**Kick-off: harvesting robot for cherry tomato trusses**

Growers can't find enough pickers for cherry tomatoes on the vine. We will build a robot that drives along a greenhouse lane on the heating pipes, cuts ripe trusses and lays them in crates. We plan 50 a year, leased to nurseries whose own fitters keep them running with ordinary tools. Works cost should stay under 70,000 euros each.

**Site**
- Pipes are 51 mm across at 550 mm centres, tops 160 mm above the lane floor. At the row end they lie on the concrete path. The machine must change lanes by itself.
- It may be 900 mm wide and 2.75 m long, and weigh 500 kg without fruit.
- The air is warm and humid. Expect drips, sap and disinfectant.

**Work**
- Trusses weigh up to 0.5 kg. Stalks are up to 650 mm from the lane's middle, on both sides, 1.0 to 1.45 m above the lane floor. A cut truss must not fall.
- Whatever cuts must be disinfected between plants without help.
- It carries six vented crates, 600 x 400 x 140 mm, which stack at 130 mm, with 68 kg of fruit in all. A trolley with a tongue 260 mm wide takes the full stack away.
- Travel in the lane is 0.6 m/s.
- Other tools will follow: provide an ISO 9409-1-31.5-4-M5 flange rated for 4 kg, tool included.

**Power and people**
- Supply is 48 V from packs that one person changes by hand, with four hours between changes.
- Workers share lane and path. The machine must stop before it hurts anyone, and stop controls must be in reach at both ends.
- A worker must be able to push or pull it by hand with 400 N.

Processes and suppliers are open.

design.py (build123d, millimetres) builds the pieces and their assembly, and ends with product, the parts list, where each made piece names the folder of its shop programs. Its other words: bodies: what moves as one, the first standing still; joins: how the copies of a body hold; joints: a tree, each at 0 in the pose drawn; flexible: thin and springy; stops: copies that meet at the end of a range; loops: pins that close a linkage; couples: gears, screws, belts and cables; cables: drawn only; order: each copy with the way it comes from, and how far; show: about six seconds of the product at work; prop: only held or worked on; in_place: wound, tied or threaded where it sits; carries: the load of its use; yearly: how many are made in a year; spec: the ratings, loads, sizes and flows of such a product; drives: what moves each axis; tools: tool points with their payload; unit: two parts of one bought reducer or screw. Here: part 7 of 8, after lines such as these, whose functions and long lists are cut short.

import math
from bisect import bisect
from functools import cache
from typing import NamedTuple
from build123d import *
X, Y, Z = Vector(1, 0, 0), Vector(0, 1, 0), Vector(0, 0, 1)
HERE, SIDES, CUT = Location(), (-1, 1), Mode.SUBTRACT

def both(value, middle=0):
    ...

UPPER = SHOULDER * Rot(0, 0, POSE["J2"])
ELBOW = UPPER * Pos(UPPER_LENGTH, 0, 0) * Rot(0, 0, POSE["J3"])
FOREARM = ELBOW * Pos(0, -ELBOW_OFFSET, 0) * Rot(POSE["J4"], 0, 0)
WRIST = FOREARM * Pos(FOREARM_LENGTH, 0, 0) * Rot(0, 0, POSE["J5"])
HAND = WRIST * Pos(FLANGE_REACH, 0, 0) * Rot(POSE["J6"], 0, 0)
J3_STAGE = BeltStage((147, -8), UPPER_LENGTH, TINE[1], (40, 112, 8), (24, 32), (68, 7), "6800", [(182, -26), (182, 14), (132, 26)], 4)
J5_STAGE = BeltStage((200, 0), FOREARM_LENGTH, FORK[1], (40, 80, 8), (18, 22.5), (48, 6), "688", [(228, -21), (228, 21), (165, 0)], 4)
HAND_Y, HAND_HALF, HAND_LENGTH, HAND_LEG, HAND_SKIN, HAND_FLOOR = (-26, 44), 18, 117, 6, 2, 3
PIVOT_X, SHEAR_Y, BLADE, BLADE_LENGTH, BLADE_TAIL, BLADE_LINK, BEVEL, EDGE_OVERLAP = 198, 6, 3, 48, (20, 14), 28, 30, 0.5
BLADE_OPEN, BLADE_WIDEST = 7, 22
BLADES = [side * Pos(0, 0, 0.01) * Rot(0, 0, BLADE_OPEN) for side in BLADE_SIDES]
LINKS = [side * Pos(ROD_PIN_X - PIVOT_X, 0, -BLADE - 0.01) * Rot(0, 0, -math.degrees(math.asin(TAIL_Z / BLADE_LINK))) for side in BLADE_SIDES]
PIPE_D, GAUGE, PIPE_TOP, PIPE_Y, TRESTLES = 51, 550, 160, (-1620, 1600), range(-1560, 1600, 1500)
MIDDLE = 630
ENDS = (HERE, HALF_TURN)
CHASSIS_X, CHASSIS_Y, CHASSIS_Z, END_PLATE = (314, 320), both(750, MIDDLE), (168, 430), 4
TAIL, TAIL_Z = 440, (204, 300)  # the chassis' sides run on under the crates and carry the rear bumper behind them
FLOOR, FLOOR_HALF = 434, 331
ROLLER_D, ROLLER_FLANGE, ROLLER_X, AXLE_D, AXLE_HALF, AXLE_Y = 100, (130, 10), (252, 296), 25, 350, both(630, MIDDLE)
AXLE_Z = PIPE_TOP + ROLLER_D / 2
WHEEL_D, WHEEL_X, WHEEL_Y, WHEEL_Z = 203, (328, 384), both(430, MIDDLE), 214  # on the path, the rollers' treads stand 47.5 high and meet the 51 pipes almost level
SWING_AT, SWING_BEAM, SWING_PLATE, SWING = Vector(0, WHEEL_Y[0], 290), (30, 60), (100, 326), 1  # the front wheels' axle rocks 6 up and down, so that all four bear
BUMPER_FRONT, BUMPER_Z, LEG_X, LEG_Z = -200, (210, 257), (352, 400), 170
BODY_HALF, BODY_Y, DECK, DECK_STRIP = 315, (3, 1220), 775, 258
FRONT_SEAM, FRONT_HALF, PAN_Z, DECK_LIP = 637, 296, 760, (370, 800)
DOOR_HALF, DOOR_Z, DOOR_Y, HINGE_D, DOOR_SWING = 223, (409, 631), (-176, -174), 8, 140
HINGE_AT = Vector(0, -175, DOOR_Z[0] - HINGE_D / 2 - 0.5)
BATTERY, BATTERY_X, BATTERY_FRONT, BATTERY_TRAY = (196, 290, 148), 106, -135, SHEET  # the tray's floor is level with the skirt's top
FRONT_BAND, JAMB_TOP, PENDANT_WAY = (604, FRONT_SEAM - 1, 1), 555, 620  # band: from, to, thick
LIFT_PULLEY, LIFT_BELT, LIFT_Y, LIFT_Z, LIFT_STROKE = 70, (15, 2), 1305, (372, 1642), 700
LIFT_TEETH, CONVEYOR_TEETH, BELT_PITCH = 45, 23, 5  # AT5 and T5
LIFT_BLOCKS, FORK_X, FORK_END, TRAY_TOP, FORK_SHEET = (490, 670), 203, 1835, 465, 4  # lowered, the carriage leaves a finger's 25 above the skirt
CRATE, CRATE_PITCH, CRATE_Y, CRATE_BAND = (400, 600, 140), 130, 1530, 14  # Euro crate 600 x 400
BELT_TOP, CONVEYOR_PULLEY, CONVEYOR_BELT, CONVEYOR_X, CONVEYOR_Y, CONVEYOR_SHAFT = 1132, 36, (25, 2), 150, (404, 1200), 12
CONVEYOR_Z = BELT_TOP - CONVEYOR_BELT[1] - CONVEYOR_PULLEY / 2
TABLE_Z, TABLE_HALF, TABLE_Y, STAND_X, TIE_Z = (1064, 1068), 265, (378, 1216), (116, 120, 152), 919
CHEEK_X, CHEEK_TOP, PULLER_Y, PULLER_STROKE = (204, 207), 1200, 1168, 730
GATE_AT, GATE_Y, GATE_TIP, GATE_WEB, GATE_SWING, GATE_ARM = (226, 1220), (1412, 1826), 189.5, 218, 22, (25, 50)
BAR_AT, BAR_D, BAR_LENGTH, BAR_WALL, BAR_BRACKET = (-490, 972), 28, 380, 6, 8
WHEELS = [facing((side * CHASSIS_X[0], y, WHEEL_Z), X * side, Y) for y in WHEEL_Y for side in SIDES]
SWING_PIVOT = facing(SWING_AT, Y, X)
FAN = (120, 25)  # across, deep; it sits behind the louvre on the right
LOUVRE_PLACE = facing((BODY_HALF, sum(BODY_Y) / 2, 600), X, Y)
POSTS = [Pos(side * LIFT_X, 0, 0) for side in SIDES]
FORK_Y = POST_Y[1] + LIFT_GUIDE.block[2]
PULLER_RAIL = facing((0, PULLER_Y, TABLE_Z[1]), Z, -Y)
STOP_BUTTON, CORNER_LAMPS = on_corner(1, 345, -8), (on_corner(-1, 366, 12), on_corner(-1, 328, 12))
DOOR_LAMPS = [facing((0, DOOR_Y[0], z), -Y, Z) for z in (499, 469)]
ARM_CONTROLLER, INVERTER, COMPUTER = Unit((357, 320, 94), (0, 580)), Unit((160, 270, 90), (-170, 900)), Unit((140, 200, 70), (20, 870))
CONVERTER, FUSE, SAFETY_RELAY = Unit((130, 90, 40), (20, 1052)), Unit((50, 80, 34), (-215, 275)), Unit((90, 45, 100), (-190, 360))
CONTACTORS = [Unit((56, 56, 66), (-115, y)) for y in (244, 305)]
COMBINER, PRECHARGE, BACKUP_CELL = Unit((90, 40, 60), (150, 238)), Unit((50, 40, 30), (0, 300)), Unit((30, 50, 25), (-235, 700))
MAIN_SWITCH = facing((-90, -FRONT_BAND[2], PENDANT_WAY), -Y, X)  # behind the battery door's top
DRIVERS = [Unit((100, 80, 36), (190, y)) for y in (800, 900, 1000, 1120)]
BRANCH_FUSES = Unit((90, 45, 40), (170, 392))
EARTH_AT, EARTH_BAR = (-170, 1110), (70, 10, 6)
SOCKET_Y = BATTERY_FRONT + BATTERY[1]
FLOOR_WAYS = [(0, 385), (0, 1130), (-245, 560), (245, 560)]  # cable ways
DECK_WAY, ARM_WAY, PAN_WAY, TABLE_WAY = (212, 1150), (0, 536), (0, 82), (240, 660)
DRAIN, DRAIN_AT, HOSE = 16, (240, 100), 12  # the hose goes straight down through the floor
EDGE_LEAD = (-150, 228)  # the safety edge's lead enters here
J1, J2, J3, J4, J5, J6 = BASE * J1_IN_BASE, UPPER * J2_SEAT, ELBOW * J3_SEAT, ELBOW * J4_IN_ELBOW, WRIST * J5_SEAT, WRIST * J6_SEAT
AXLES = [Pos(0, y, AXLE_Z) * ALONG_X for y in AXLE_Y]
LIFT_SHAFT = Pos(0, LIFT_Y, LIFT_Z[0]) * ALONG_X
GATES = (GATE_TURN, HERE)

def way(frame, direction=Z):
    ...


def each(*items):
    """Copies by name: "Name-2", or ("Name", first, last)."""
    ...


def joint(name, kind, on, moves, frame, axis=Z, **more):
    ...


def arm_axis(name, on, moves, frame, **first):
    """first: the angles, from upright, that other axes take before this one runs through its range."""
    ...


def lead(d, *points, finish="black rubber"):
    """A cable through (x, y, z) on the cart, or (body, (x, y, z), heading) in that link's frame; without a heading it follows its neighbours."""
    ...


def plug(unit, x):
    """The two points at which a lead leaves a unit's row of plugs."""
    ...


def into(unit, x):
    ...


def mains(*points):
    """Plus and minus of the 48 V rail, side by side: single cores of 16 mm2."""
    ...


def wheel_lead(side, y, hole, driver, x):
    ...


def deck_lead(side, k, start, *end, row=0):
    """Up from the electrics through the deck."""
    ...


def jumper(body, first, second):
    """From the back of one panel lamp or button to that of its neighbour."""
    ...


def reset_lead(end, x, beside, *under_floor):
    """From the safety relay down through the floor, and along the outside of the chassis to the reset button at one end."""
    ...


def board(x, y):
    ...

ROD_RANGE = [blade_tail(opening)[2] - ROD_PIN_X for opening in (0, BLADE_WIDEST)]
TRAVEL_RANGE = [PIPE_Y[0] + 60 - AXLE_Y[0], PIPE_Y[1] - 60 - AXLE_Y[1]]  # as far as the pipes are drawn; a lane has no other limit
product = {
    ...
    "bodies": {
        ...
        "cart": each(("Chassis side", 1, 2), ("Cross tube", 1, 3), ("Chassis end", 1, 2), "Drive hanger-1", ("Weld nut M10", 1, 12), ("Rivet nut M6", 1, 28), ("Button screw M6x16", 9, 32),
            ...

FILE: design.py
            ("Cap screw M4x14", 1, 18), ("Cap screw M5x16", 1, 12), ("Idler plate", 1, 4), ("Button screw M5x8", 1, 12), ("Idler axle", 1, 2), ("Button screw M6x12", 1, 4),
            ("Idler hood", 1, 2), ("Cap screw M4x50", 1, 2), ("Nut M4", 1, 4), ("Cap screw M6x14", 1, 12), "Post right-1", "Lift end switch-1", ("Cap screw M3x20", 1, 2),
            ("Lift belt", 1, 2), "Guard plate-1", ("Side panel", 1, 2), "Lower front-1", ("Grommet 24", 1, 3), "Cable entry 24-1", "Upper front-1", "Tiller plate-1", "Tiller-1",
            "Tiller head-1", ("Button screw M8x60", 1, 6), ("Sleeve 12x37", 1, 6), ("Nut M8", 1, 6), "Arm pan-1", "Deck-1", ("Rivet nut M4", 1, 18), ("Conveyor stand", 1, 2),
            ("Tie rod", 1, 2), ("Cap screw M6x16", 1, 6), ("Button screw M6x20", 1, 4), "Conveyor table-1", ("Button screw M4x8", 1, 12), "Puller rail-1", ("Cap screw M3x10", 1, 5),
            "Conveyor cheek left-1", "Conveyor cheek right-1", ("Belt bed", 1, 2), ("Button screw M5x16", 1, 6), ("Conveyor bearing housing", 1, 3), ("Cap screw M6x18", 1, 10),
            "Conveyor gearmotor-1", ("Cap screw M3x35", 1, 12), ("Conveyor belt", 1, 2), "Stop plate-1", ("Button screw M4x12", 1, 18), "Crate sensor-1", ("Cap screw M3x16", 1, 2),
            "Gate arm left-1", ("Arm plug", 1, 4), ("Sleeve 10x22", 1, 8), "Side cover left-1", ("Button screw M6x35", 1, 8), ("Gate lug", 1, 4), ("Gate bush", 1, 4),
            ("Button screw M5x14", 1, 16), ("Gate gearmotor", 1, 2), "Gate arm right-1", "Side cover right-1", "Cup holder-1", "Disinfectant cup-1", "Arm base-1", "Motor housing 400 W-1",
            ("Bearing 6805 outer ring", 1, 2), "Stator 400 W-1", "Motor cap 400 W-1", "Reducer 32 case-1", ("Cap screw M4x45", 1, 4), "Brake 400 W-1", "Encoder 400 W-1",
            ("Cap screw M3x18", 1, 3), "Conduit gland-2", "Gland nut-2", ("Cap screw M10x30", 1, 4), "Mast foot-1", "Mast-1", "Mast cap-1", "Mast head-1", ("Depth camera", 1, 5),
            ("Button screw M3x5", 1, 14), ("Cap screw M6x20", 9, 10), ("Upper camera bracket", 1, 2), ("Lower camera bracket", 1, 2), ("Door catch", 1, 2), ("Bumper", 1, 2),
            ("Lamp lens", 1, 2), ("Lane lamp right", 1, 2), ("Safety edge", 1, 2), ("Skirt end", 1, 2), "Hinge fixed leaf-1", ("Green lamp", 2, 3),
            ("Yellow button", 2, 3), ("Button nut", 3, 10), ("Stop button body", 1, 2), ("Stop button head", 1, 2), ("Skirt side", 1, 2), "Wing left-1", "Wing right-1", "Pendant-1",
            "Pendant keypad-1", "Pendant screen-1", "Pendant stop button-1", "Pendant key switch-1", "Cradle-1", "Handlebar-1", ("Bar plug", 1, 2), "Bar bracket-1", "Tail end-1",
            ("Swing lug", 1, 2), ("Wheel gearmotor", 3, 4), "Sleeve 16x40-1", "Cap screw M10x65-1", "Nut M10-1", "Sill left-1", "Sill right-1", ("Sill stay", 1, 4), ("Lift guard", 1, 2),
            ("Sleeve 10x28", 1, 4), ("Button screw M5x40", 1, 4), ("Pedestal rail", 1, 2), "Pedestal seal-1", "Drain-1", "Wave washer 6805-1", "Encoder battery-1", "Precharge unit-1",
            "Battery combiner-1", "Main switch-1", "Arm connector-1", "Front band-1", ("Battery jamb", 1, 2), ("Cap screw M5x12", 1, 8), "Grommet 16-1",
            "Arm cable plug-1", "Mast lid-1", "Filter louvre-1", ("Deck seal", 1, 2), ("Sleeve 8x2", 1, 6), "Battery hood-1", ("Hood seal", 1, 2), ("Stop box", 1, 2), ("Stop box button", 1, 2),
            ("Button screw M4x8", 27, 30), "Front lip-1", ("Black button", 1, 2)),
        "swing axle": each(("Wheel gearmotor", 1, 2), ("Button screw M6x16", 1, 8), "Swing beam-1", ("Swing plate", 1, 2), "Swing boss-1", ("Swing bush", 1, 2)),
        "wheel 1": each("Wheel gearmotor shaft-1", "Mecanum wheel left-1"),
        "wheel 2": each("Wheel gearmotor shaft-2", "Mecanum wheel right-1"),
        "wheel 3": each("Wheel gearmotor shaft-3", "Mecanum wheel right-2"),
        "wheel 4": each("Wheel gearmotor shaft-4", "Mecanum wheel left-2"),
        "front axle": each("Axle-1", ("Rail roller", 1, 2), ("Roller pin", 1, 2), ("Axle bearing insert", 1, 2)),
        "rear axle": each("Axle-2", ("Rail roller", 3, 4), ("Roller pin", 3, 4), ("Axle bearing insert", 3, 4), "Travel gearmotor output-1"),
        "lift shaft": each(("Axle bearing insert", 5, 6), "Lift shaft-1", "Lift gearmotor output-1", ("Lift pulley", 1, 2)),
        "carriage": each(("Cap screw M4x8", 1, 16), ("Lift block", 1, 4), "Lift tray-1", "Fork left-1", "Fork right-1", ("Lift belt clamp", 1, 2), ("Cap screw M4x25", 1, 8), ("Crate", 1, 5),
            ("Washer M4", 1, 16), ("Centring cone", 1, 8)),
        "left idler": each("Lift idler-1"),
        "right idler": each("Lift idler-2"),
        "puller": each(("Button screw M4x10", 5, 8), "Puller block-1", ("Cap screw M3x55", 1, 4), "Puller spacer-1", "Puller-1", ("Puller clamp", 1, 2), "Crate-6", ("Washer M3", 1, 4)),
        "conveyor drive": each("Conveyor drive shaft-1", ("Conveyor pulley", 1, 2), "Conveyor bearing insert-1", "Conveyor gearmotor output-1"),
        "conveyor return": each(("Conveyor pulley", 3, 4), "Conveyor return shaft-1", ("Conveyor bearing insert", 2, 3)),
        "left gate": each("Gate shaft-1", ("Gate rib", 1, 2), "Gate left-1", "Gate gearmotor output-1", "Gate tooth-1"),
        "right gate": each("Gate shaft-2", ("Gate rib", 3, 4), "Gate right-1", "Gate gearmotor output-2", "Gate tooth-2"),
        "J1 rotor": each(("Bearing 6805 inner ring", 1, 2), "Rotor shaft 400 W-1", "Rotor 400 W-1", "Wave generator 32-1", "Brake disc 400 W-1", "Encoder disc 400 W-1"),
        "shoulder": each(("Cap screw M4x10", 11, 14), "Bearing 6808 inner ring-1", "Reducer 32 output-1", "Reducer 25 output-1", "Cable sleeve 400 W-1", "Shoulder-1", "Dowel 5x14-1",
            ("Cap screw M6x20", 1, 8), "Dowel 4x28-1", ("Cap screw M5x25", 1, 8), "J2 trunnion-1", "J2 cable bush-1", ("Cap screw M3x12", 7, 16), "Shoulder cover drive side-1",
            ("Service plug", 2, 3), "Shoulder cover cable side-1", "J2 pilot-1", "Blanking plug 74-1", ("Shoulder gasket", 1, 2), "V-ring 18-1"),
        "upper arm": each("Encoder cover-1", ("Cap screw M2.5x6", 1, 3), ("Cap screw M4x10", 15, 20), ("Cap screw M4x14", 19, 26), ("Cap screw M4x20", 1, 8), ("Button screw M4x8", 13, 19), "Motor housing 400 W-2",
            "Bearing 6805 inner ring-5", ("Bearing 6805 outer ring", 3, 4), "Bearing 6808 outer ring-1", "Stator 400 W-2", "Motor cap 400 W-2", "Reducer 25 case-1", ("Cap screw M4x45", 5, 8), "Brake 400 W-2",
            "Encoder 400 W-2", ("Cap screw M3x18", 4, 6), "Upper arm-1", "Reducer 20 output-1", ("Cap screw M3x12", 17, 32), "Dowel 3x20-1", "J3 trunnion-1", "J3 cable bush-1",
            ("Bearing 6800 outer ring", 1, 2), "J3 motor-1", "J3 motor plate-1", "J3 belt-1", "Upper arm cover belt side-1", "Upper arm cover cable side-1", "Conduit clamp-1",
            "J3 input housing-1", ("Upper arm gasket", 1, 2), "Wave washer 6805-2"),
        "J2 rotor": each(("Bearing 6805 inner ring", 3, 4), "Rotor shaft 400 W-2", "Rotor 400 W-2", "Wave generator 25-1", "Brake disc 400 W-2", "Encoder disc 400 W-2",
            "Blanking plug 19-1"),
        "elbow": each(("Cap screw M3x10", 6, 13), "Bearing 6805 outer ring-5", "Elbow-1", "Reducer 20 case-1", "Motor housing 100 W-1", ("Bearing 6803 outer ring", 1, 2), "Stator 100 W-1",
            "Motor cap 100 W-1", "Reducer 17 case-1", ("Cap screw M3x40", 1, 4), "Brake 100 W-1", "Encoder 100 W-1", ("Cap screw M2.5x18", 1, 3), ("Cap screw M3x12", 1, 6), "Elbow cover-1",
            ("Cap screw M3x8", 1, 4), "Elbow gasket-1", "Service plug-1", "Wave washer 6803-1"),
        "J3 input": each("Button screw M4x45-1", "Set screw M3x4-2", "Wave generator 20-1", ("Bearing 6800 inner ring", 1, 2), "J3 input shaft-1", "J3 input pulley-1", "Dowel 3x10-1"),
        "J4 rotor": each(("Bearing 6803 inner ring", 1, 2), "Rotor shaft 100 W-1", "Rotor 100 W-1", "Wave generator 17-1", "Brake disc 100 W-1", "Encoder disc 100 W-1"),
        "forearm": each(("Button screw M4x10", 9, 10), ("Cap screw M4x14", 27, 32), ("Button screw M3x14", 1, 6), "Reducer 17 output-1", "Cable sleeve 100 W-1", ("Cap screw M3x12", 33, 42),
            ("Cap screw M3x8", 9, 12), "Dowel 3x12-1", "Forearm-1", "Bearing 6802 inner ring-1", "Reducer 14 output-1", "Dowel 3x20-2", "J5 trunnion-1", "J5 cable bush-1",
            ("Bearing 688 outer ring", 1, 2), "J5 motor-1", "J5 motor plate-1", ("Button screw M4x8", 20, 26), "J5 belt-1", "Forearm cover belt side-1", "Forearm cover cable side-1",
            "Dress plate-1", "Conduit gland-1", "Gland nut-1", "Hand connector-1", "J5 input housing-1", "Blanking plug 48-1", ("Forearm gasket", 1, 2), "V-ring 13-1"),
        "J3 rotor": each("Set screw M3x4-1", "J3 motor shaft-1", "J3 motor pulley-1"),
        "wrist": each("Wrist-1", "Bearing 6802 outer ring-1", "Reducer 14 case-1", ("Cap screw M2.5x8", 1, 6), "Reducer 11 case-1", "J6 motor-1", ("Cap screw M2x6", 1, 4),
            ("Cap screw M2x8", 1, 4)),
        "J5 input": each("Button screw M3x35-1", "Set screw M3x4-4", "Wave generator 14-1", ("Bearing 688 inner ring", 1, 2), "J5 input shaft-1", "J5 input pulley-1", "Dowel 2x6-1"),
        "hand": each(("Cap screw M5x14", 5, 8), ("Button screw M3x6", 5, 14), ("Cap screw M3x8", 5, 8), "Reducer 11 output-1", "Tool flange-1", ("Button screw M3x8", 1, 6), "Dowel 5x12-1",
            "Hand frame-1", "Push rod actuator-1", "Hand floor-1", "Nose-1", ("Cap screw M3x25", 1, 4), "Blade carrier-1", "Pivot screw-1", ("Button screw M3x14", 9, 12),
            ("Hand side", 1, 2), "Hand bracket-1", "Hand camera-1", "Lamp hood-1", "Lamp board-1", ("Button screw M3x10", 3, 4), "Lamp window-1", "Dowel 3x8-1"),
        "J6 rotor": each("Wave generator 11-1", "J6 motor shaft-1"),
        "J5 rotor": each("Set screw M3x4-3", "J5 motor shaft-1", "J5 motor pulley-1"),
        "push rod": each("Push rod-1", "Rod screw-1"),
        "blade 1": each(("Sleeve 5x5", 1, 2), "Pad plate-1", ("Button screw M3x10", 1, 2), "Blade-1", "Grip pad-1", "Link screw-2"),
        "blade 2": each(("Sleeve 5x5", 3, 4), "Pad plate-2", ("Button screw M3x14", 7, 8), "Blade-2", "Link screw-1", "Grip pad-2", "Pad spacer-1"),
        "link 2": each("Blade link-1"),
        "link 1": each("Blade link-2"),
        "left battery": each("Battery-1"),
        "right battery": each("Battery-2"),
        "door": each("Hinge moving leaf-1", "Battery door-1", "Green lamp-1", "Yellow button-1", ("Button nut", 1, 2)),
    },
    # "clamp" is a bought hub's, collar's or bush's own screws; "glue" on a round seat is retaining compound; "crimp" is a rivet nut as set; screws in the arm and the drives get thread locker
    "joins": [
        ["Heating pipe-1", "Pipe trestle-1", "rests"], ["Heating pipe-1", "Pipe trestle-2", "rests"], ["Heating pipe-1", "Pipe trestle-3", "rests"],
        ["Heating pipe-2", "Pipe trestle-1", "rests"], ["Heating pipe-2", "Pipe trestle-2", "rests"], ["Heating pipe-2", "Pipe trestle-3", "rests"],
        ["Cross tube-1", "Chassis side-1", "weld"], ["Cross tube-1", "Chassis side-2", "weld"], ["Cross tube-2", "Chassis side-1", "weld"], ["Cross tube-2", "Chassis side-2", "weld"],
        ["Cross tube-3", "Chassis side-1", "weld"], ["Cross tube-3", "Chassis side-2", "weld"], ["Chassis end-1", "Chassis side-1", "weld"], ["Chassis end-1", "Chassis side-2", "weld"],
        ["Chassis end-2", "Chassis side-1", "weld"], ["Chassis end-2", "Chassis side-2", "weld"], ["Drive hanger-1", "Chassis end-2", "weld"], ["Weld nut M10-1", "Chassis side-2", "weld"],
        ["Weld nut M10-2", "Chassis side-2", "weld"], ["Weld nut M10-3", "Chassis side-1", "weld"], ["Weld nut M10-4", "Chassis side-1", "weld"],
        ["Weld nut M10-5", "Chassis side-2", "weld"], ["Weld nut M10-6", "Chassis side-2", "weld"], ["Weld nut M10-7", "Chassis side-1", "weld"],
        ["Weld nut M10-8", "Chassis side-1", "weld"], ["Weld nut M10-9", "Chassis side-2", "weld"], ["Weld nut M10-10", "Chassis side-2", "weld"],
        ["Weld nut M10-11", "Chassis side-1", "weld"], ["Weld nut M10-12", "Chassis side-1", "weld"], ["Rivet nut M6-1", "Cross tube-1", "crimp"],
        ["Rivet nut M6-2", "Cross tube-2", "crimp"], ["Rivet nut M6-3", "Cross tube-3", "crimp"], ["Rivet nut M6-4", "Cross tube-1", "crimp"], ["Rivet nut M6-5", "Cross tube-2", "crimp"],
        ["Rivet nut M6-6", "Cross tube-3", "crimp"], ["Mecanum wheel left-1", "Wheel gearmotor shaft-1", "clamp"], ["Mecanum wheel left-2", "Wheel gearmotor shaft-4", "clamp"],
        ["Mecanum wheel right-1", "Wheel gearmotor shaft-2", "clamp"], ["Mecanum wheel right-2", "Wheel gearmotor shaft-3", "clamp"], ["Roller pin-1", "Rail roller-1", "press"],
        ["Roller pin-2", "Rail roller-2", "press"], ["Axle bearing insert-1", "Axle-1", "clamp"], ["Axle bearing insert-2", "Axle-1", "clamp"],
        ["Travel gearmotor output-1", "Axle-2", "clamp"], ["Roller pin-3", "Rail roller-3", "press"], ["Roller pin-4", "Rail roller-4", "press"],
        ["Axle bearing insert-3", "Axle-2", "clamp"], ["Axle bearing insert-4", "Axle-2", "clamp"], ["Lift gearmotor output-1", "Lift shaft-1", "clamp"],
        ["Lift pulley-1", "Lift shaft-1", "clamp"], ["Lift pulley-2", "Lift shaft-1", "clamp"], ["Axle bearing insert-5", "Lift shaft-1", "clamp"],
        ["Axle bearing insert-6", "Lift shaft-1", "clamp"], ["Battery tray-1", "Floor plate-1", "weld"], ["Battery tray-2", "Floor plate-1", "weld"],
        ["Pedestal leg-1", "Floor plate-1", "weld"], ["Pedestal leg-2", "Floor plate-1", "weld"], ["Pedestal top-1", "Pedestal leg-1", "weld"], ["Pedestal top-1", "Pedestal leg-2", "weld"],
        ["Upright-1", "Floor plate-1", "weld"], ["Upright-2", "Floor plate-1", "weld"], ["Upright-3", "Floor plate-1", "weld"], ["Upright-4", "Floor plate-1", "weld"],
        ["Tiller rail-1", "Upright-1", "weld"], ["Tiller rail-1", "Upright-2", "weld"], ["Front rail-1", "Upright-1", "weld"], ["Front rail-1", "Upright-2", "weld"],
        ["Rear rail-1", "Upright-3", "weld"], ["Rear rail-1", "Upright-4", "weld"], ["Front rail-1", "Top rail-1", "weld"], ["Front rail-1", "Top rail-2", "weld"],
        ["Rear rail-1", "Top rail-1", "weld"], ["Rear rail-1", "Top rail-2", "weld"], ["Middle rail-1", "Top rail-1", "weld"], ["Middle rail-1", "Top rail-2", "weld"],
        ["Post foot-1", "Floor plate-1", "weld"], ["Post foot-2", "Floor plate-1", "weld"], ["Post foot-1", "Rear rail-1", "weld"], ["Post foot-2", "Rear rail-1", "weld"],
        ["Rivet nut M5-1", "Upright-1", "crimp"], ["Rivet nut M5-2", "Upright-1", "crimp"], ["Rivet nut M5-3", "Upright-3", "crimp"], ["Rivet nut M5-4", "Upright-3", "crimp"],
        ["Rivet nut M5-5", "Top rail-1", "crimp"], ["Rivet nut M5-6", "Top rail-1", "crimp"], ["Rivet nut M5-7", "Upright-4", "crimp"], ["Rivet nut M5-8", "Upright-4", "crimp"],
        ["Rivet nut M5-9", "Upright-2", "crimp"], ["Rivet nut M5-10", "Upright-2", "crimp"], ["Rivet nut M5-11", "Top rail-2", "crimp"], ["Rivet nut M5-12", "Top rail-2", "crimp"],
        ["Rivet nut M5-13", "Upright-2", "crimp"], ["Rivet nut M5-14", "Upright-2", "crimp"], ["Rivet nut M5-15", "Upright-2", "crimp"], ["Rivet nut M5-16", "Upright-1", "crimp"],
        ["Rivet nut M5-17", "Upright-1", "crimp"], ["Rivet nut M5-18", "Upright-1", "crimp"], ["Rivet nut M5-19", "Rear rail-1", "crimp"], ["Rivet nut M5-20", "Rear rail-1", "crimp"],
        ["Rivet nut M6-13", "Middle rail-1", "crimp"], ["Rivet nut M6-14", "Rear rail-1", "crimp"], ["Rivet nut M6-15", "Rear rail-1", "crimp"],
        ["Rivet nut M6-16", "Middle rail-1", "crimp"], ["Rivet nut M5-21", "Front rail-1", "crimp"], ["Rivet nut M6-21", "Front rail-1", "crimp"],
        ["Rivet nut M6-22", "Front rail-1", "crimp"], ["Rivet nut M5-22", "Front rail-1", "crimp"], ["Rivet nut M5-23", "Front rail-1", "crimp"], ["Grommet 36-1", "Floor plate-1", "snap"],
        ["Grommet 36-2", "Floor plate-1", "snap"], ["Grommet 36-3", "Floor plate-1", "snap"], ["Grommet 36-4", "Floor plate-1", "snap"], ["Fork left-1", "Lift tray-1", "weld"],
        ["Fork right-1", "Lift tray-1", "weld"], ["Grommet 24-1", "Lower front-1", "snap"], ["Tiller-1", "Tiller plate-1", "weld"], ["Tiller-1", "Tiller head-1", "weld"],
        ["Cable entry 24-1", "Arm pan-1", "snap"], ["Cable entry 36-1", "Deck-1", "snap"], ["Cable entry 36-2", "Deck-1", "snap"], ["Rivet nut M4-1", "Deck-1", "crimp"],
        ["Rivet nut M4-2", "Deck-1", "crimp"], ["Rivet nut M4-3", "Deck-1", "crimp"], ["Rivet nut M4-4", "Deck-1", "crimp"], ["Rivet nut M4-5", "Deck-1", "crimp"],
        ["Rivet nut M4-6", "Deck-1", "crimp"], ["Grommet 24-2", "Conveyor table-1", "snap"], ["Grommet 24-3", "Conveyor table-1", "snap"],
        ["Rivet nut M6-23", "Conveyor cheek left-1", "crimp"], ["Rivet nut M6-24", "Conveyor cheek left-1", "crimp"], ["Rivet nut M6-25", "Conveyor cheek left-1", "crimp"],
        ["Rivet nut M6-26", "Conveyor cheek left-1", "crimp"], ["Rivet nut M6-27", "Conveyor cheek right-1", "crimp"], ["Rivet nut M6-28", "Conveyor cheek right-1", "crimp"],
        ["Conveyor pulley-1", "Conveyor drive shaft-1", "clamp"], ["Conveyor pulley-2", "Conveyor drive shaft-1", "clamp"], ["Conveyor pulley-3", "Conveyor return shaft-1", "clamp"],
        ["Conveyor pulley-4", "Conveyor return shaft-1", "clamp"], ["Conveyor bearing insert-1", "Conveyor drive shaft-1", "clamp"],
        ["Conveyor bearing insert-2", "Conveyor return shaft-1", "clamp"], ["Conveyor bearing insert-3", "Conveyor return shaft-1", "clamp"],
        ["Conveyor gearmotor output-1", "Conveyor drive shaft-1", "clamp"], ["Rivet nut M4-7", "Stop plate-1", "crimp"], ["Rivet nut M4-8", "Stop plate-1", "crimp"],
        ["Rivet nut M4-9", "Stop plate-1", "crimp"], ["Rivet nut M4-10", "Stop plate-1", "crimp"], ["Rivet nut M5-32", "Gate arm left-1", "crimp"],
        ["Rivet nut M5-33", "Gate arm left-1", "crimp"], ["Rivet nut M5-34", "Gate arm left-1", "crimp"], ["Rivet nut M5-35", "Gate arm left-1", "crimp"],
        ["Arm plug-1", "Gate arm left-1", "press"], ["Arm plug-2", "Gate arm left-1", "press"], ["Gate rib-1", "Gate shaft-1", "weld"], ["Gate rib-2", "Gate shaft-1", "weld"],
        ["Gate left-1", "Gate rib-1", "weld"], ["Gate left-1", "Gate rib-2", "weld"], ["Gate bush-1", "Gate lug-1", "press"], ["Gate bush-2", "Gate lug-2", "press"],
        ["Gate gearmotor output-1", "Gate shaft-1", "clamp"], ["Rivet nut M5-36", "Gate arm right-1", "crimp"], ["Rivet nut M5-37", "Gate arm right-1", "crimp"],
        ["Rivet nut M5-38", "Gate arm right-1", "crimp"], ["Rivet nut M5-39", "Gate arm right-1", "crimp"], ["Arm plug-3", "Gate arm right-1", "press"],
        ["Arm plug-4", "Gate arm right-1", "press"], ["Gate rib-3", "Gate shaft-2", "weld"], ["Gate rib-4", "Gate shaft-2", "weld"], ["Gate right-1", "Gate rib-3", "weld"],
        ["Gate right-1", "Gate rib-4", "weld"], ["Gate bush-3", "Gate lug-3", "press"], ["Gate bush-4", "Gate lug-4", "press"], ["Gate gearmotor output-2", "Gate shaft-2", "clamp"],
        ["Disinfectant cup-1", "Cup holder-1", "rests"], ["Stator 400 W-1", "Motor housing 400 W-1", "glue"], ["Rotor 400 W-1", "Rotor shaft 400 W-1", "glue"],
        ["Bearing 6805 inner ring-1", "Rotor shaft 400 W-1", "press"], ["Bearing 6805 inner ring-2", "Rotor shaft 400 W-1", "press"], ["Wave generator 32-1", "Rotor shaft 400 W-1", "glue"],
        ["Brake disc 400 W-1", "Rotor shaft 400 W-1", "glue"], ["Encoder disc 400 W-1", "Rotor shaft 400 W-1", "glue"], ["Cable sleeve 400 W-1", "Reducer 32 output-1", "glue"],
        ["Dowel 5x14-1", "Reducer 32 output-1", "press"], ["Bearing 6808 outer ring-1", "Upper arm-1", "press"], ["Stator 400 W-2", "Motor housing 400 W-2", "glue"],
        ["Rotor 400 W-2", "Rotor shaft 400 W-2", "glue"], ["Bearing 6805 inner ring-3", "Rotor shaft 400 W-2", "press"], ["Bearing 6805 inner ring-4", "Rotor shaft 400 W-2", "press"],
        ["Wave generator 25-1", "Rotor shaft 400 W-2", "glue"], ["Brake disc 400 W-2", "Rotor shaft 400 W-2", "glue"], ["Encoder disc 400 W-2", "Rotor shaft 400 W-2", "glue"],
        ["Dowel 4x28-1", "Reducer 25 output-1", "press"], ["J2 cable bush-1", "J2 trunnion-1", "glue"], ["Bearing 6805 outer ring-5", "Elbow-1", "press"],
        ["Stator 100 W-1", "Motor housing 100 W-1", "glue"], ["Rotor 100 W-1", "Rotor shaft 100 W-1", "glue"], ["Bearing 6803 inner ring-1", "Rotor shaft 100 W-1", "press"],
        ["Bearing 6803 inner ring-2", "Rotor shaft 100 W-1", "press"], ["Wave generator 17-1", "Rotor shaft 100 W-1", "glue"], ["Brake disc 100 W-1", "Rotor shaft 100 W-1", "glue"],
        ["Encoder disc 100 W-1", "Rotor shaft 100 W-1", "glue"], ["Cable sleeve 100 W-1", "Reducer 17 output-1", "glue"], ["Dowel 3x20-1", "Reducer 20 output-1", "press"],
        ["J3 cable bush-1", "J3 trunnion-1", "glue"],
        ["Dowel 3x12-1", "Reducer 17 output-1", "press"], ["Bearing 6802 outer ring-1", "Wrist-1", "press"], ["J6 motor shaft-1", "Wave generator 11-1", "glue"],
        ["Dowel 3x20-2", "Reducer 14 output-1", "press"], ["J5 cable bush-1", "J5 trunnion-1", "glue"],
        ["Service plug-2", "Shoulder cover drive side-1", "snap"], ["Service plug-3", "Shoulder cover cable side-1", "snap"],
        ["Dowel 5x12-1", "Tool flange-1", "press"], ["Lamp window-1", "Lamp hood-1", "glue"], ["Mast-1", "Mast foot-1", "weld"],
        ["Mast-1", "Mast cap-1", "weld"], ["Mast head-1", "Mast cap-1", "weld"], ["Rivet nut M4-11", "Mast-1", "crimp"], ["Rivet nut M4-12", "Mast-1", "crimp"],
        ["Rivet nut M4-13", "Mast-1", "crimp"], ["Rivet nut M4-14", "Mast-1", "crimp"], ["Rivet nut M4-15", "Mast-1", "crimp"], ["Rivet nut M4-16", "Mast-1", "crimp"],
        ["Rivet nut M4-17", "Mast-1", "crimp"], ["Rivet nut M4-18", "Mast-1", "crimp"], ["Rivet nut M5-40", "Bumper-1", "crimp"], ["Rivet nut M5-41", "Bumper-1", "crimp"],
        ["Rivet nut M5-42", "Bumper-1", "crimp"], ["Rivet nut M5-43", "Bumper-1", "crimp"], ["Lamp lens-1", "Lane lamp right-1", "glue"],
        ["Safety edge-1", "Bumper-1", "glue"], ["Hinge fixed leaf-1", "Skirt end-1", "weld"], ["Hinge moving leaf-1", "Battery door-1", "weld"], ["Rivet nut M5-44", "Bumper-2", "crimp"],
        ["Rivet nut M5-45", "Bumper-2", "crimp"], ["Rivet nut M5-46", "Bumper-2", "crimp"], ["Rivet nut M5-47", "Bumper-2", "crimp"], ["Lamp lens-2", "Lane lamp right-2", "glue"],
        ["Safety edge-2", "Bumper-2", "glue"], ["Bar plug-1", "Handlebar-1", "press"], ["Bar plug-2", "Handlebar-1", "press"],
        ["Crate-1", "Lift tray-1", "rests"], ["Crate-2", "Crate-1", "rests"], ["Crate-3", "Crate-2", "rests"], ["Crate-4", "Crate-3", "rests"], ["Crate-5", "Crate-4", "rests"],
        ["Rivet nut M6-7", "Chassis end-1", "crimp"], ["Rivet nut M6-8", "Chassis end-1", "crimp"], ["Rivet nut M6-9", "Chassis end-1", "crimp"], ["Rivet nut M6-10", "Tail end-1", "crimp"],
        ["Rivet nut M6-11", "Tail end-1", "crimp"], ["Rivet nut M6-12", "Tail end-1", "crimp"], ["Tail end-1", "Chassis side-1", "weld"], ["Tail end-1", "Chassis side-2", "weld"],
        ["Swing lug-1", "Cross tube-1", "weld"], ["Swing lug-2", "Cross tube-1", "weld"], ["Swing plate-1", "Swing beam-1", "weld"], ["Swing plate-2", "Swing beam-1", "weld"],
        ["Swing boss-1", "Swing beam-1", "weld"], ["Swing bush-1", "Swing boss-1", "press"], ["Swing bush-2", "Swing boss-1", "press"], ["Rivet nut M5-48", "Gate arm left-1", "crimp"],
        ["Rivet nut M5-49", "Gate arm left-1", "crimp"], ["Rivet nut M5-50", "Gate arm left-1", "crimp"], ["Rivet nut M5-51", "Gate arm right-1", "crimp"],
        ["Rivet nut M5-52", "Gate arm right-1", "crimp"], ["Rivet nut M5-53", "Gate arm right-1", "crimp"], ["Pedestal rail-1", "Pedestal top-1", "weld"],
        ["Pedestal rail-2", "Pedestal top-1", "weld"], ["Pedestal rail-1", "Pedestal leg-1", "weld"], ["Pedestal rail-2", "Pedestal leg-1", "weld"],
        ["Pedestal rail-1", "Pedestal leg-2", "weld"], ["Pedestal rail-2", "Pedestal leg-2", "weld"], ["Pedestal rail-1", "Top rail-1", "weld"], ["Pedestal rail-2", "Top rail-1", "weld"],
        ["Pedestal rail-1", "Top rail-2", "weld"], ["Pedestal rail-2", "Top rail-2", "weld"], ["Pedestal seal-1", "Arm pan-1", "glue"], ["Drain-1", "Arm pan-1", "snap"],
        ["Centring cone-1", "Lift tray-1", "weld"], ["Centring cone-2", "Lift tray-1", "weld"], ["Centring cone-3", "Lift tray-1", "weld"], ["Centring cone-4", "Lift tray-1", "weld"],
        ["Centring cone-5", "Lift tray-1", "weld"], ["Centring cone-6", "Lift tray-1", "weld"], ["Centring cone-7", "Lift tray-1", "weld"], ["Centring cone-8", "Lift tray-1", "weld"],
        ["Gate tooth-1", "Gate left-1", "weld"], ["Gate tooth-2", "Gate right-1", "weld"], ["Bearing 6800 outer ring-1", "J3 input housing-1", "press"],
        ["Bearing 6800 outer ring-2", "J3 input housing-1", "press"], ["Bearing 6800 inner ring-1", "J3 input shaft-1", "glue"], ["Bearing 6800 inner ring-2", "J3 input shaft-1", "glue"],
        ["Dowel 3x10-1", "J3 input shaft-1", "press"], ["Bearing 688 outer ring-1", "J5 input housing-1", "press"], ["Bearing 688 outer ring-2", "J5 input housing-1", "press"],
        ["Bearing 688 inner ring-1", "J5 input shaft-1", "glue"], ["Bearing 688 inner ring-2", "J5 input shaft-1", "glue"], ["Dowel 2x6-1", "J5 input shaft-1", "press"],
        ["Blanking plug 19-1", "Rotor shaft 400 W-2", "press"], ["Blanking plug 74-1", "Shoulder-1", "press"], ["Blanking plug 48-1", "Forearm-1", "press"],
        ["Service plug-1", "Elbow-1", "snap"], ["Dowel 3x8-1", "Reducer 11 output-1", "press"], ["Bearing 6805 outer ring-1", "Motor housing 400 W-1", "glue"],
        ["Bearing 6805 outer ring-3", "Motor housing 400 W-2", "glue"], ["Bearing 6803 outer ring-1", "Motor housing 100 W-1", "glue"], ["V-ring 18-1", "Cable sleeve 400 W-1", "press"],
        ["V-ring 13-1", "Cable sleeve 100 W-1", "press"], ["Front band-1", "Lower front-1", "weld"],
        ["Rivet nut M5-24", "Top rail-1", "crimp"], ["Rivet nut M5-25", "Top rail-1", "crimp"], ["Rivet nut M5-26", "Top rail-1", "crimp"], ["Rivet nut M5-27", "Top rail-1", "crimp"],
        ["Rivet nut M5-28", "Top rail-2", "crimp"], ["Rivet nut M5-29", "Top rail-2", "crimp"], ["Rivet nut M5-30", "Top rail-2", "crimp"], ["Rivet nut M5-31", "Top rail-2", "crimp"],
        ["Rivet nut M6-17", "Front rail-1", "crimp"], ["Rivet nut M6-18", "Front rail-1", "crimp"], ["Rivet nut M6-19", "Front rail-1", "crimp"],
        ["Rivet nut M6-20", "Front rail-1", "crimp"], ["Grommet 16-1", "Floor plate-1", "snap"],
        ["Cable entry 36-3", "Deck-1", "snap"], ["Filter fan-1", "Side panel-1", "snap"], ["Filter louvre-1", "Side panel-2", "snap"], ["Deck seal-1", "Deck-1", "glue"],
        ["Deck seal-2", "Deck-1", "glue"], ["Hood seal-1", "Battery hood-1", "clamp"], ["Hood seal-2", "Battery hood-1", "clamp"], ["Front lip-1", "Upper front-1", "weld"],
    ],
    "joints": [
        joint("travel", "slide", "track", "cart", Pos(0, MIDDLE, PIPE_TOP), Y, range=TRAVEL_RANGE, lifts_off=True),
        joint("front axle", "hinge", "cart", "front axle", AXLES[0]),
        joint("rear axle", "hinge", "cart", "rear axle", AXLES[1]),
        joint("swing axle", "hinge", "cart", "swing axle", SWING_PIVOT, range=[-SWING, SWING], holds_by="load"),
        *[joint(f"wheel {k + 1}", "hinge", "swing axle" if k < 2 else "cart", f"wheel {k + 1}", Pos(place.position), X) for k, place in enumerate(WHEELS)],
        # the scissors leave the cup first; the arm bends far only across the lane, and the wrist only with the camera turned aside
        arm_axis("J1", "cart", "shoulder", J1, J2=0, J3=0),
        arm_axis("J2", "shoulder", "upper arm", UPPER, J1=-90, J3=0, J5=0),
        arm_axis("J3", "upper arm", "elbow", ELBOW, J1=-90, J2=0),
        arm_axis("J4", "elbow", "forearm", J4, J2=0),
        arm_axis("J5", "forearm", "wrist", WRIST, J2=0, J3=0, J6=90),
        arm_axis("J6", "wrist", "hand", J6, J2=0),
        joint("J1 rotor", "hinge", "cart", "J1 rotor", J1),
        joint("J2 rotor", "hinge", "upper arm", "J2 rotor", J2),
        joint("J3 input", "hinge", "upper arm", "J3 input", J3),
        joint("J3 rotor", "hinge", "upper arm", "J3 rotor", UPPER * J3_STAGE.belt_place),
        joint("J4 rotor", "hinge", "elbow", "J4 rotor", J4),
        joint("J5 input", "hinge", "forearm", "J5 input", J5),
        joint("J5 rotor", "hinge", "forearm", "J5 rotor", FOREARM * J5_STAGE.belt_place),
        joint("J6 rotor", "hinge", "wrist", "J6 rotor", J6),
        joint("scissors", "slide", "hand", "push rod", HAND * Pos(HAND_LENGTH, 0, 0), X, range=ROD_RANGE),
        *[joint(f"blade {k + 1}", "hinge", "hand", f"blade {k + 1}", HAND * BLADES[k], range=[-BLADE_OPEN, BLADE_WIDEST - BLADE_OPEN]) for k in range(2)],
        *[joint(f"link {k + 1}", "hinge", f"blade {k + 1}", f"link {k + 1}", HAND * LINKS[k] * Pos(BLADE_LINK, 0, 0)) for k in range(2)],
        joint("conveyor", "slide", "cart", "puller", PULLER_RAIL, X, range=[0, PULLER_STROKE]),
        *[joint(name, "hinge", "cart", name, Pos(0, y, CONVEYOR_Z), X) for name, y in zip(("conveyor drive", "conveyor return"), CONVEYOR_Y)],
        *[joint(name, "hinge", "cart", name, gate * Pos(GATE_AT[0], sum(GATE_Y) / 2, GATE_AT[1]), Y, range=[0, GATE_SWING], after={"conveyor": PULLER_STROKE}) for name, gate in zip(("left gate", "right gate"), GATES)],
        joint("lift", "slide", "cart", "carriage", Pos(0, FORK_Y, LIFT_BLOCKS[0]), range=[0, LIFT_STROKE], after={"conveyor": PULLER_STROKE, "left gate": GATE_SWING, "right gate": GATE_SWING}),
        joint("lift shaft", "hinge", "cart", "lift shaft", LIFT_SHAFT),
        *[joint(name, "hinge", "cart", name, post * Pos(0, LIFT_Y, LIFT_Z[1]), X) for name, post in zip(("left idler", "right idler"), POSTS)],
        joint("door", "hinge", "cart", "door", Pos(HINGE_AT), X, range=[0, DOOR_SWING], holds_by=["Door catch-1", "Battery door-1"]),
        *[joint(name, "slide", "cart", name, Pos(x, 0, FLOOR + BATTERY[2] / 2), -Y, range=[0, 150], after={"door": DOOR_SWING}, comes_out=True, holds_by=[f"Battery socket-{k}", f"Battery-{k}"])
          for k, name, x in zip((1, 2), ("left battery", "right battery"), both(BATTERY_X))],
    ],
    "stops": [
        {"joint": "swing axle", "at": -SWING, "between": ["Swing plate-2", "Chassis side-1"]},
        {"joint": "swing axle", "at": SWING, "between": ["Swing plate-1", "Chassis side-2"]},
        {"joint": "conveyor", "at": 0, "between": ["Puller block-1", "Puller rail-1"]},
        {"joint": "conveyor", "at": PULLER_STROKE, "between": ["Puller block-1", "Puller rail-1"]},
        {"joint": "door", "at": DOOR_SWING, "between": ["Battery door-1", "Hinge fixed leaf-1"]},
        {"joint": "left gate", "at": 0, "between": ["Gate rib-1", "Gate arm left-1"]},
        {"joint": "right gate", "at": 0, "between": ["Gate rib-3", "Gate arm right-1"]},
        {"joint": "lift", "at": 0, "between": ["Lift block-1", "Lift rail-1"]},
        {"joint": "lift", "at": LIFT_STROKE, "between": ["Lift block-2", "Lift rail-1"]},
    ],
    "loops": [{"between": [f"link {k + 1}", "push rod"], "at": (HAND * LINKS[k]).position, "axis": way(HAND, Y)} for k in range(2)],

    "couples": [
        {"follows": "rear axle", "drive": "travel", "between": ["Rail roller-3", "Heating pipe-2"], "friction": True, "ratio": -360 / (math.pi * ROLLER_D)},
        {"follows": "J1 rotor", "drive": "J1", "ratio": -80, "between": ["Wave generator 32-1", "Reducer 32 output-1"], "unit": True},
        {"follows": "J2 rotor", "drive": "J2", "ratio": 120, "between": ["Wave generator 25-1", "Reducer 25 output-1"], "unit": True},
        {"follows": "J3 input", "drive": "J3", "ratio": 81, "between": ["Wave generator 20-1", "Reducer 20 case-1"], "unit": True},
        {"follows": "J3 rotor", "drive": "J3 input", "between": ["J3 motor pulley-1", "J3 input pulley-1"], "belt": "J3 belt-1"},
        {"follows": "J4 rotor", "drive": "J4", "ratio": -80, "between": ["Wave generator 17-1", "Reducer 17 output-1"], "unit": True},
        {"follows": "J5 input", "drive": "J5", "ratio": 81, "between": ["Wave generator 14-1", "Reducer 14 case-1"], "unit": True},
        {"follows": "J5 rotor", "drive": "J5 input", "between": ["J5 motor pulley-1", "J5 input pulley-1"], "belt": "J5 belt-1"},
        {"follows": "J6 rotor", "drive": "J6", "ratio": -50, "between": ["Wave generator 11-1", "Reducer 11 output-1"], "unit": True},
        {"follows": "conveyor drive", "drive": "conveyor", "ratio": 360 / (CONVEYOR_TEETH * BELT_PITCH), "between": ["Conveyor pulley-1", "Puller clamp-1"], "belt": "Conveyor belt-1"},
        {"follows": "conveyor return", "drive": "conveyor drive", "between": ["Conveyor pulley-3", "Conveyor pulley-1"], "belt": "Conveyor belt-1"},
        {"follows": "lift shaft", "drive": "lift", "ratio": 360 / (LIFT_TEETH * BELT_PITCH), "between": ["Lift pulley-1", "Lift belt clamp-1"], "belt": "Lift belt-1"},
        {"follows": "left idler", "drive": "lift shaft", "between": ["Lift idler-1", "Lift pulley-1"], "belt": "Lift belt-1"},
        {"follows": "right idler", "drive": "lift shaft", "between": ["Lift idler-2", "Lift pulley-2"], "belt": "Lift belt-2"},
    ],
    "drives": [
        {"joint": "travel", "by": ["Travel gearmotor-1", "Travel gearmotor output-1"], "rated": 500, "peak": 1200, "speed": 600, "brake": True},
        *[{"joint": f"wheel {k}", "by": [f"Wheel gearmotor-{k}", f"Wheel gearmotor shaft-{k}"], "rated": 22, "peak": 50, "speed": 400, "brake": True} for k in range(1, 5)],
        {"joint": "J1", "by": ["Stator 400 W-1", "Rotor 400 W-1"], "rated": 44, "peak": 96, "speed": 425, "brake": True},
        {"joint": "J2", "by": ["Stator 400 W-2", "Rotor 400 W-2"], "rated": 67, "peak": 167, "speed": 283, "brake": True},
        {"joint": "J3", "by": ["J3 motor-1", "J3 motor shaft-1"], "rated": 34, "peak": 74, "speed": 309, "brake": True},
        {"joint": "J4", "by": ["Stator 100 W-1", "Rotor 100 W-1"], "rated": 15, "peak": 29, "speed": 425, "brake": True},
        {"joint": "J5", "by": ["J5 motor-1", "J5 motor shaft-1"], "rated": 5.4, "peak": 15, "speed": 327, "brake": True},
        {"joint": "J6", "by": ["J6 motor-1", "J6 motor shaft-1"], "rated": 3.5, "peak": 8.3, "speed": 680, "brake": True},
        {"joint": "scissors", "by": ["Push rod actuator-1", "Push rod-1"], "rated": 200, "peak": 400, "speed": 30},
        {"joint": "conveyor", "by": ["Conveyor gearmotor-1", "Conveyor gearmotor output-1"], "rated": 120, "peak": 250, "speed": 190},
        *[{"joint": name, "by": [f"Gate gearmotor-{k}", f"Gate gearmotor output-{k}"], "rated": 8, "peak": 14, "speed": 40, "brake": True} for k, name in ((1, "left gate"), (2, "right gate"))],  # their brake is the self-locking worm
        {"joint": "lift", "by": ["Lift gearmotor-1", "Lift gearmotor output-1"], "rated": 1100, "peak": 2400, "speed": 120, "brake": True},
    ],
    "tools": [
        {"on": "Blade carrier-1", "at": (HAND * Pos(PIVOT_X + 30, SHEAR_Y, 0)).position, "payload_kg": 0.5},  # one truss
        {"on": "Tool flange-1", "at": HAND.position, "payload_kg": 2.5},  # with hand and truss, the 4 kg that the arm is rated for
        {"on": "Lift tray-1", "at": [0, CRATE_Y, TRAY_TOP], "payload_kg": 68},  # fruit for six crates
    ],
    "carries": [{"on": ["Lift tray-1"], "newtons": 700}, {"on": ["Gate left-1", "Gate right-1"], "newtons": 560}],
    "spec": {"grams": 400000, "volts": 48, "mates": [["Tool flange-1", "PCD 31.5"]],
             "loads": [{"on": "Handlebar-1", "newtons": 400, "way": Y, "at": [0, *BAR_AT]}]},
    # Rails: 48 V, 60 A from the two packs, through the combiner (it fuses each pack, and joins the two only within 1 V), the main switch and the main fuses, on 16 mm2 cores.
    #        Behind the 80 A fuse: two contactors in series, the precharge unit across them, the branch fuses and the four drivers (25 A each, 2 x 4 mm2).
    #        Behind the 40 A fuse, always on with the main switch: the inverter (2 x 10 mm2), whose 230 V, 6 A feed the arm controller with its six servo amplifiers, brake outputs and encoder inputs.
    #        Behind the 15 A fuse, likewise: the converter, whose 24 V, 15 A feed the computer, the interface board and, on 2 x 1.5 mm2, the safety relay, from whose terminals the scanners, the coils and the drivers' logic take theirs.
    #        3.6 V from the encoder battery keeps the arm's six turn counters while the main switch is off; lift, conveyor and gates have geared multi-turn encoders. No axis needs homing.
    # Earth: from the inverter, behind its residual current breaker, to the bar on the frame and the arm controller; each bundle of the arm's harness earths its motor.
    # Drivers 1 and 2: two wheel motors each, 15 A peak a channel. Driver 3: travel and lift, 25 A peak, with their brakes.
    # Driver 4: conveyor, both gates and scissors, 5 A peak. Each motor's hybrid cable carries its encoder and brake.
    # The stop buttons on the skirt, on the lift guards and on the pendant, the safety edges and the scanners lie in the safety relay's two channels. It calls the arm controller's safe stop, then takes the drivers' torque off and
    # drops both contactors, whose mirror contacts it checks; every brake falls in, and the controls stay on. The scanners' outer fields slow the cart to 0.15 m/s; the rear one's inner field stops the lift too.
    # The two black buttons go to the safety relay's reset input. At a reset it closes the precharge relay first, and then the contactors; a stop opens all three.
    # The interface board switches lamps, the hand's light and the fan, and takes the crate sensor, the lift's end switch and the yellow buttons. Cameras go to the computer.
    "cables": [
        # supply
        *mains(("cart", (-BATTERY_X, SOCKET_Y + 9, FLOOR + 48), Z), (-BATTERY_X + 10, 170, 535), (0, 169, 560), (100, 172, 550), *into(COMBINER, -28)),
        *mains(("cart", (BATTERY_X, SOCKET_Y + 9, FLOOR + 48), Z), (BATTERY_X + 14, 172, 530), *into(COMBINER, 0)),
        *mains(*plug(COMBINER, 28), (150, 165, 600), (0, 125, 600), ("cart", (MAIN_SWITCH.position.X + 14, BODY_Y[0] + 50, PENDANT_WAY), -Y)),
        *mains(("cart", (MAIN_SWITCH.position.X - 14, BODY_Y[0] + 50, PENDANT_WAY), Y), (-200, 180, 600), *into(FUSE, -12)),
        lead(9, *plug(FUSE, 4), *into(CONTACTORS[0], -16), finish="red rubber"),
        lead(9, *plug(CONTACTORS[0], 0), *into(CONTACTORS[1], -16), finish="red rubber"),
        lead(9, *plug(CONTACTORS[1], 0), (-100, 400, 610), (60, 410, 600), *into(BRANCH_FUSES, -32), finish="red rubber"),
        lead(9, *plug(FUSE, 14), (-110, 395, 625), (60, 410, 615), *into(BRANCH_FUSES, -20)),
        *[lead(4, *plug(contactor, dx), (-70, 405, 570), *into(PRECHARGE, x), finish="red rubber") for contactor, dx, x in ((CONTACTORS[0], -8, -10), (CONTACTORS[1], 8, 10))],
        lead(14, *plug(FUSE, 0), (-210, 450, 615), (-205, 680, 600), *into(INVERTER, -40), finish="red rubber"),
        *[lead(9, *plug(BRANCH_FUSES, 11 * k - 2), (160 + 10 * k, 460, 570 + 10 * k), (150, 720, 580 + 10 * k), *into(driver, -36), finish="red rubber") for k, driver in enumerate(DRIVERS)],
        lead(8, *plug(FUSE, 8), (-150, 450, 600), (-30, 900, 600), *into(CONVERTER, -40), finish="red rubber"),
        lead(4, *plug(BACKUP_CELL, 0), (-215, 560, 570), *into(ARM_CONTROLLER, -125)),
        *[lead(4, *plug(unit, x), *way_there, ("cart", (EARTH_AT[0] + dx, EARTH_AT[1], FLOOR + EARTH_BAR[2]), -Z), finish="green rubber")
          for unit, x, dx, way_there in ((INVERTER, 55, 10, [(-130, 1040, 570)]), (ARM_CONTROLLER, -160, -10, [(-230, 740, 590), (-200, 1050, 570)]))],
        lead(8, *plug(INVERTER, 30), (-140, 600, 590), *into(ARM_CONTROLLER, -140)),
        lead(5, *plug(CONVERTER, 0), (20, 880, 570), *into(COMPUTER, -40)),
        lead(5, *plug(CONVERTER, 30), (140, 600, 580), *board(-45, 20)[::-1]),
        lead(7, *plug(CONVERTER, 15), (-40, 880, 620), (-160, 450, 630), *into(SAFETY_RELAY, 5)),
        # control and stop circuit
        lead(5, *plug(COMPUTER, 0), (60, 600, 580), *into(ARM_CONTROLLER, 80), finish="grey rubber"),
        lead(4, *plug(COMPUTER, 55), (130, 620, 620), *board(-25, -35)[::-1], finish="grey rubber"),
        lead(5, *plug(COMPUTER, 40), *into(DRIVERS[0], -18), finish="grey rubber"),
        *[lead(5, *plug(a, -18), *into(b, -18), finish="grey rubber") for a, b in zip(DRIVERS, DRIVERS[1:])],
        *[lead(5, *plug(SAFETY_RELAY, 20), *into(contactor, 18)) for contactor in CONTACTORS],
        lead(4, *plug(SAFETY_RELAY, 25), (-70, 405, 585), *into(PRECHARGE, 0)),
        lead(6, *plug(SAFETY_RELAY, 0), (-100, 450, 635), (140, 700, 630), *into(DRIVERS[0], -6)),  # safe torque off and the logic's 24 V, from driver to driver
        *[lead(6, *plug(a, -6), *into(b, -6)) for a, b in zip(DRIVERS, DRIVERS[1:])],
        lead(HOSE, ("cart", (*DRAIN_AT, PAN_Z - 28), -Z), ("cart", (*DRAIN_AT, 330), -Z), finish="clear"),  # the pan's drain hose
        lead(5, *plug(SAFETY_RELAY, 30), (-100, 420, 590), *into(ARM_CONTROLLER, -80)),
        lead(5, *plug(SAFETY_RELAY, 10), (0, 415, 650), *board(-20, 35)[::-1]),
        *[lead(5, *plug(SAFETY_RELAY, -30 + 10 * k), (-240, 470, 570), ("cart", (-245 + 7 * (k - 1), 560, 420), -Z), *end) for k, end in enumerate((
            [(-250, 480, 360), (-280, 470, 330), ("cart", (-320, 470, 335), -X), (-355, 380, 372), (-358, 40, 340), (-354, -70, 245), ("cart", (-354, -90, 240), -Y)],
            [(-100, 520, 350), (280, 470, 330), ("cart", (320, 470, 335), X), (355, 380, 372), (355, 0, 362), (338, -123, 345)],
            [(-260, 720, 360), (-280, 790, 330), ("cart", (-320, 790, 335), -X), (-355, 880, 372), (-368, 1260, 352), (-338, 1383, 345)]))],
        *[lead(5, *plug(SAFETY_RELAY, -35 + 10 * k), (-235, 455, 575), ("cart", (-245 + 7 * (k - 1), 551, 420), -Z), *end) for k, end in enumerate((
            [(-215, 480, 330), (EDGE_LEAD[0], 300, 350), ("cart", (EDGE_LEAD[0], SWING_AT.Y, 355), -Y), (EDGE_LEAD[0], 40, 300), ("cart", (EDGE_LEAD[0], CHASSIS_Y[0], 200), -Y), ("cart", (EDGE_LEAD[0], BUMPER_FRONT, EDGE_LEAD[1]), -Y)],
            [(-200, 640, 335), (100, 900, 320), (-EDGE_LEAD[0], 1220, 290), ("cart", (-EDGE_LEAD[0], CHASSIS_Y[1], 200), Y), (270, 1600, 215),
             ("cart", (-EDGE_LEAD[0] + 20, CHASSIS_Y[1] + TAIL, 200), Y), ("cart", (-EDGE_LEAD[0], 2 * MIDDLE + TAIL - BUMPER_FRONT, EDGE_LEAD[1]), Y)],
            [(-150, 600, 350), (200, 760, 335), ("cart", (320, 790, 335), X), (355, 880, 372), (368, 1220, 330), (352, 1400, 290), (335, 1480, 262), (340, 1700, 255), ("cart", (354, 1350 + TAIL, 245), Y)]))],
        *[lead(4, *board(10 + 10 * k, 35), (240, 470, 520), ("cart", (245 + 7 * k, 560, 420), -Z), *end) for k, end in enumerate((
            [(260, 490, 350), ("cart", (320, 460, 345), X), (362, 380, 364), (368, 0, 300), (370, -140, 232), ("cart", (370, -180, 228), -Y)],
            [(100, 520, 340), (-280, 450, 345), ("cart", (-320, 450, 345), -X), (-364, 380, 364), (-366, 0, 364), (-358, -104, 366)]))],
        lead(4, *board(20, 35), (245, 480, 520), ("cart", (245, 569, 420), -Z), (255, 720, 350), (280, 780, 340), ("cart", (320, 780, 345), X), (362, 880, 364), (366, 1260, 364), (358, 1364, 366)),
        lead(4, *board(10, 35), (-100, 430, 600), (-235, 490, 560), ("cart", (-245, 569, 420), -Z), (-255, 720, 350), (-280, 780, 340), ("cart", (-320, 780, 345), -X), (-362, 880, 364), (-368, 1260, 300), (-345, 1440, 262),
             (-345, 1760, 240), ("cart", (-370, 1440 + TAIL, 228), Y)),
        *[jumper("cart", *[end * lamp for lamp in CORNER_LAMPS]) for end in ENDS],
        reset_lead(ENDS[0], -5, -7, (-258, 520, 355), (-285, 492, 345), ("cart", (-320, 490, 345), -X)),
        reset_lead(ENDS[1], 15, 7, (-200, 620, 360), (200, 765, 350), ("cart", (320, 770, 345), X)),
        jumper("door", *DOOR_LAMPS),
        lead(4, *board(40, -35), (90, 255, 600), ("cart", (52, 250, 612), -X), ("cart", (0, 170, 612), -Y), (0, 50, 575), *[(0, 15 - 40 * k, (478, 570)[k % 2]) for k in range(4)], ("door", (0, -154, 505), -Y)),  # its slack lies between the packs
        lead(4, *board(40, 35), (215, 480, 610), ("cart", tuple((LOUVRE_PLACE * Pos(-50, 40, -20 - FAN[1])).position), X)),
        # running gear and lift
        *[wheel_lead(side, y, hole, driver, 10 * side + 16) for y, hole, driver in zip(WHEEL_Y, FLOOR_WAYS, DRIVERS) for side in SIDES],
        lead(8, *plug(DRIVERS[2], 10), (0, 1110, 560), ("cart", (0, 1122, 420), -Z), (10, 1030, 300), (30, 1025, 230), ("cart", (30, AXLE_Y[1] - 198, AXLE_Z), Y)),
        lead(8, *plug(DRIVERS[2], 30), (0, 1120, 575), ("cart", (0, 1138, 420), -Z), (50, 1092, 360), ("cart", (95, LIFT_Y - 198, LIFT_Z[0]), Y)),
        # conveyor, gates and their sensors
        deck_lead(1, 0, plug(DRIVERS[3], 0), (240, 720, 990), ("cart", (*TABLE_WAY, TABLE_Z[1]), Z), (232, 600, 1108), ("cart", (222, CONVEYOR_Y[0] + 92, CONVEYOR_Z), -Y)),
        *[deck_lead(side, 1, plug(DRIVERS[3], 20 + 8 * side), (side * 272, 1170, 1020), ("cart", (side * 273, 1180, 1100), Z), ("cart", (side * 270, 1240, 1185), Y), ("cart", (side * 270, 1780, 1185), Y), (side * 250, 1835, 1095),
                    ("cart", (side * GATE_AT[0], GATE_Y[1] + 25, GATE_AT[1] - 92), Z)) for side in SIDES],
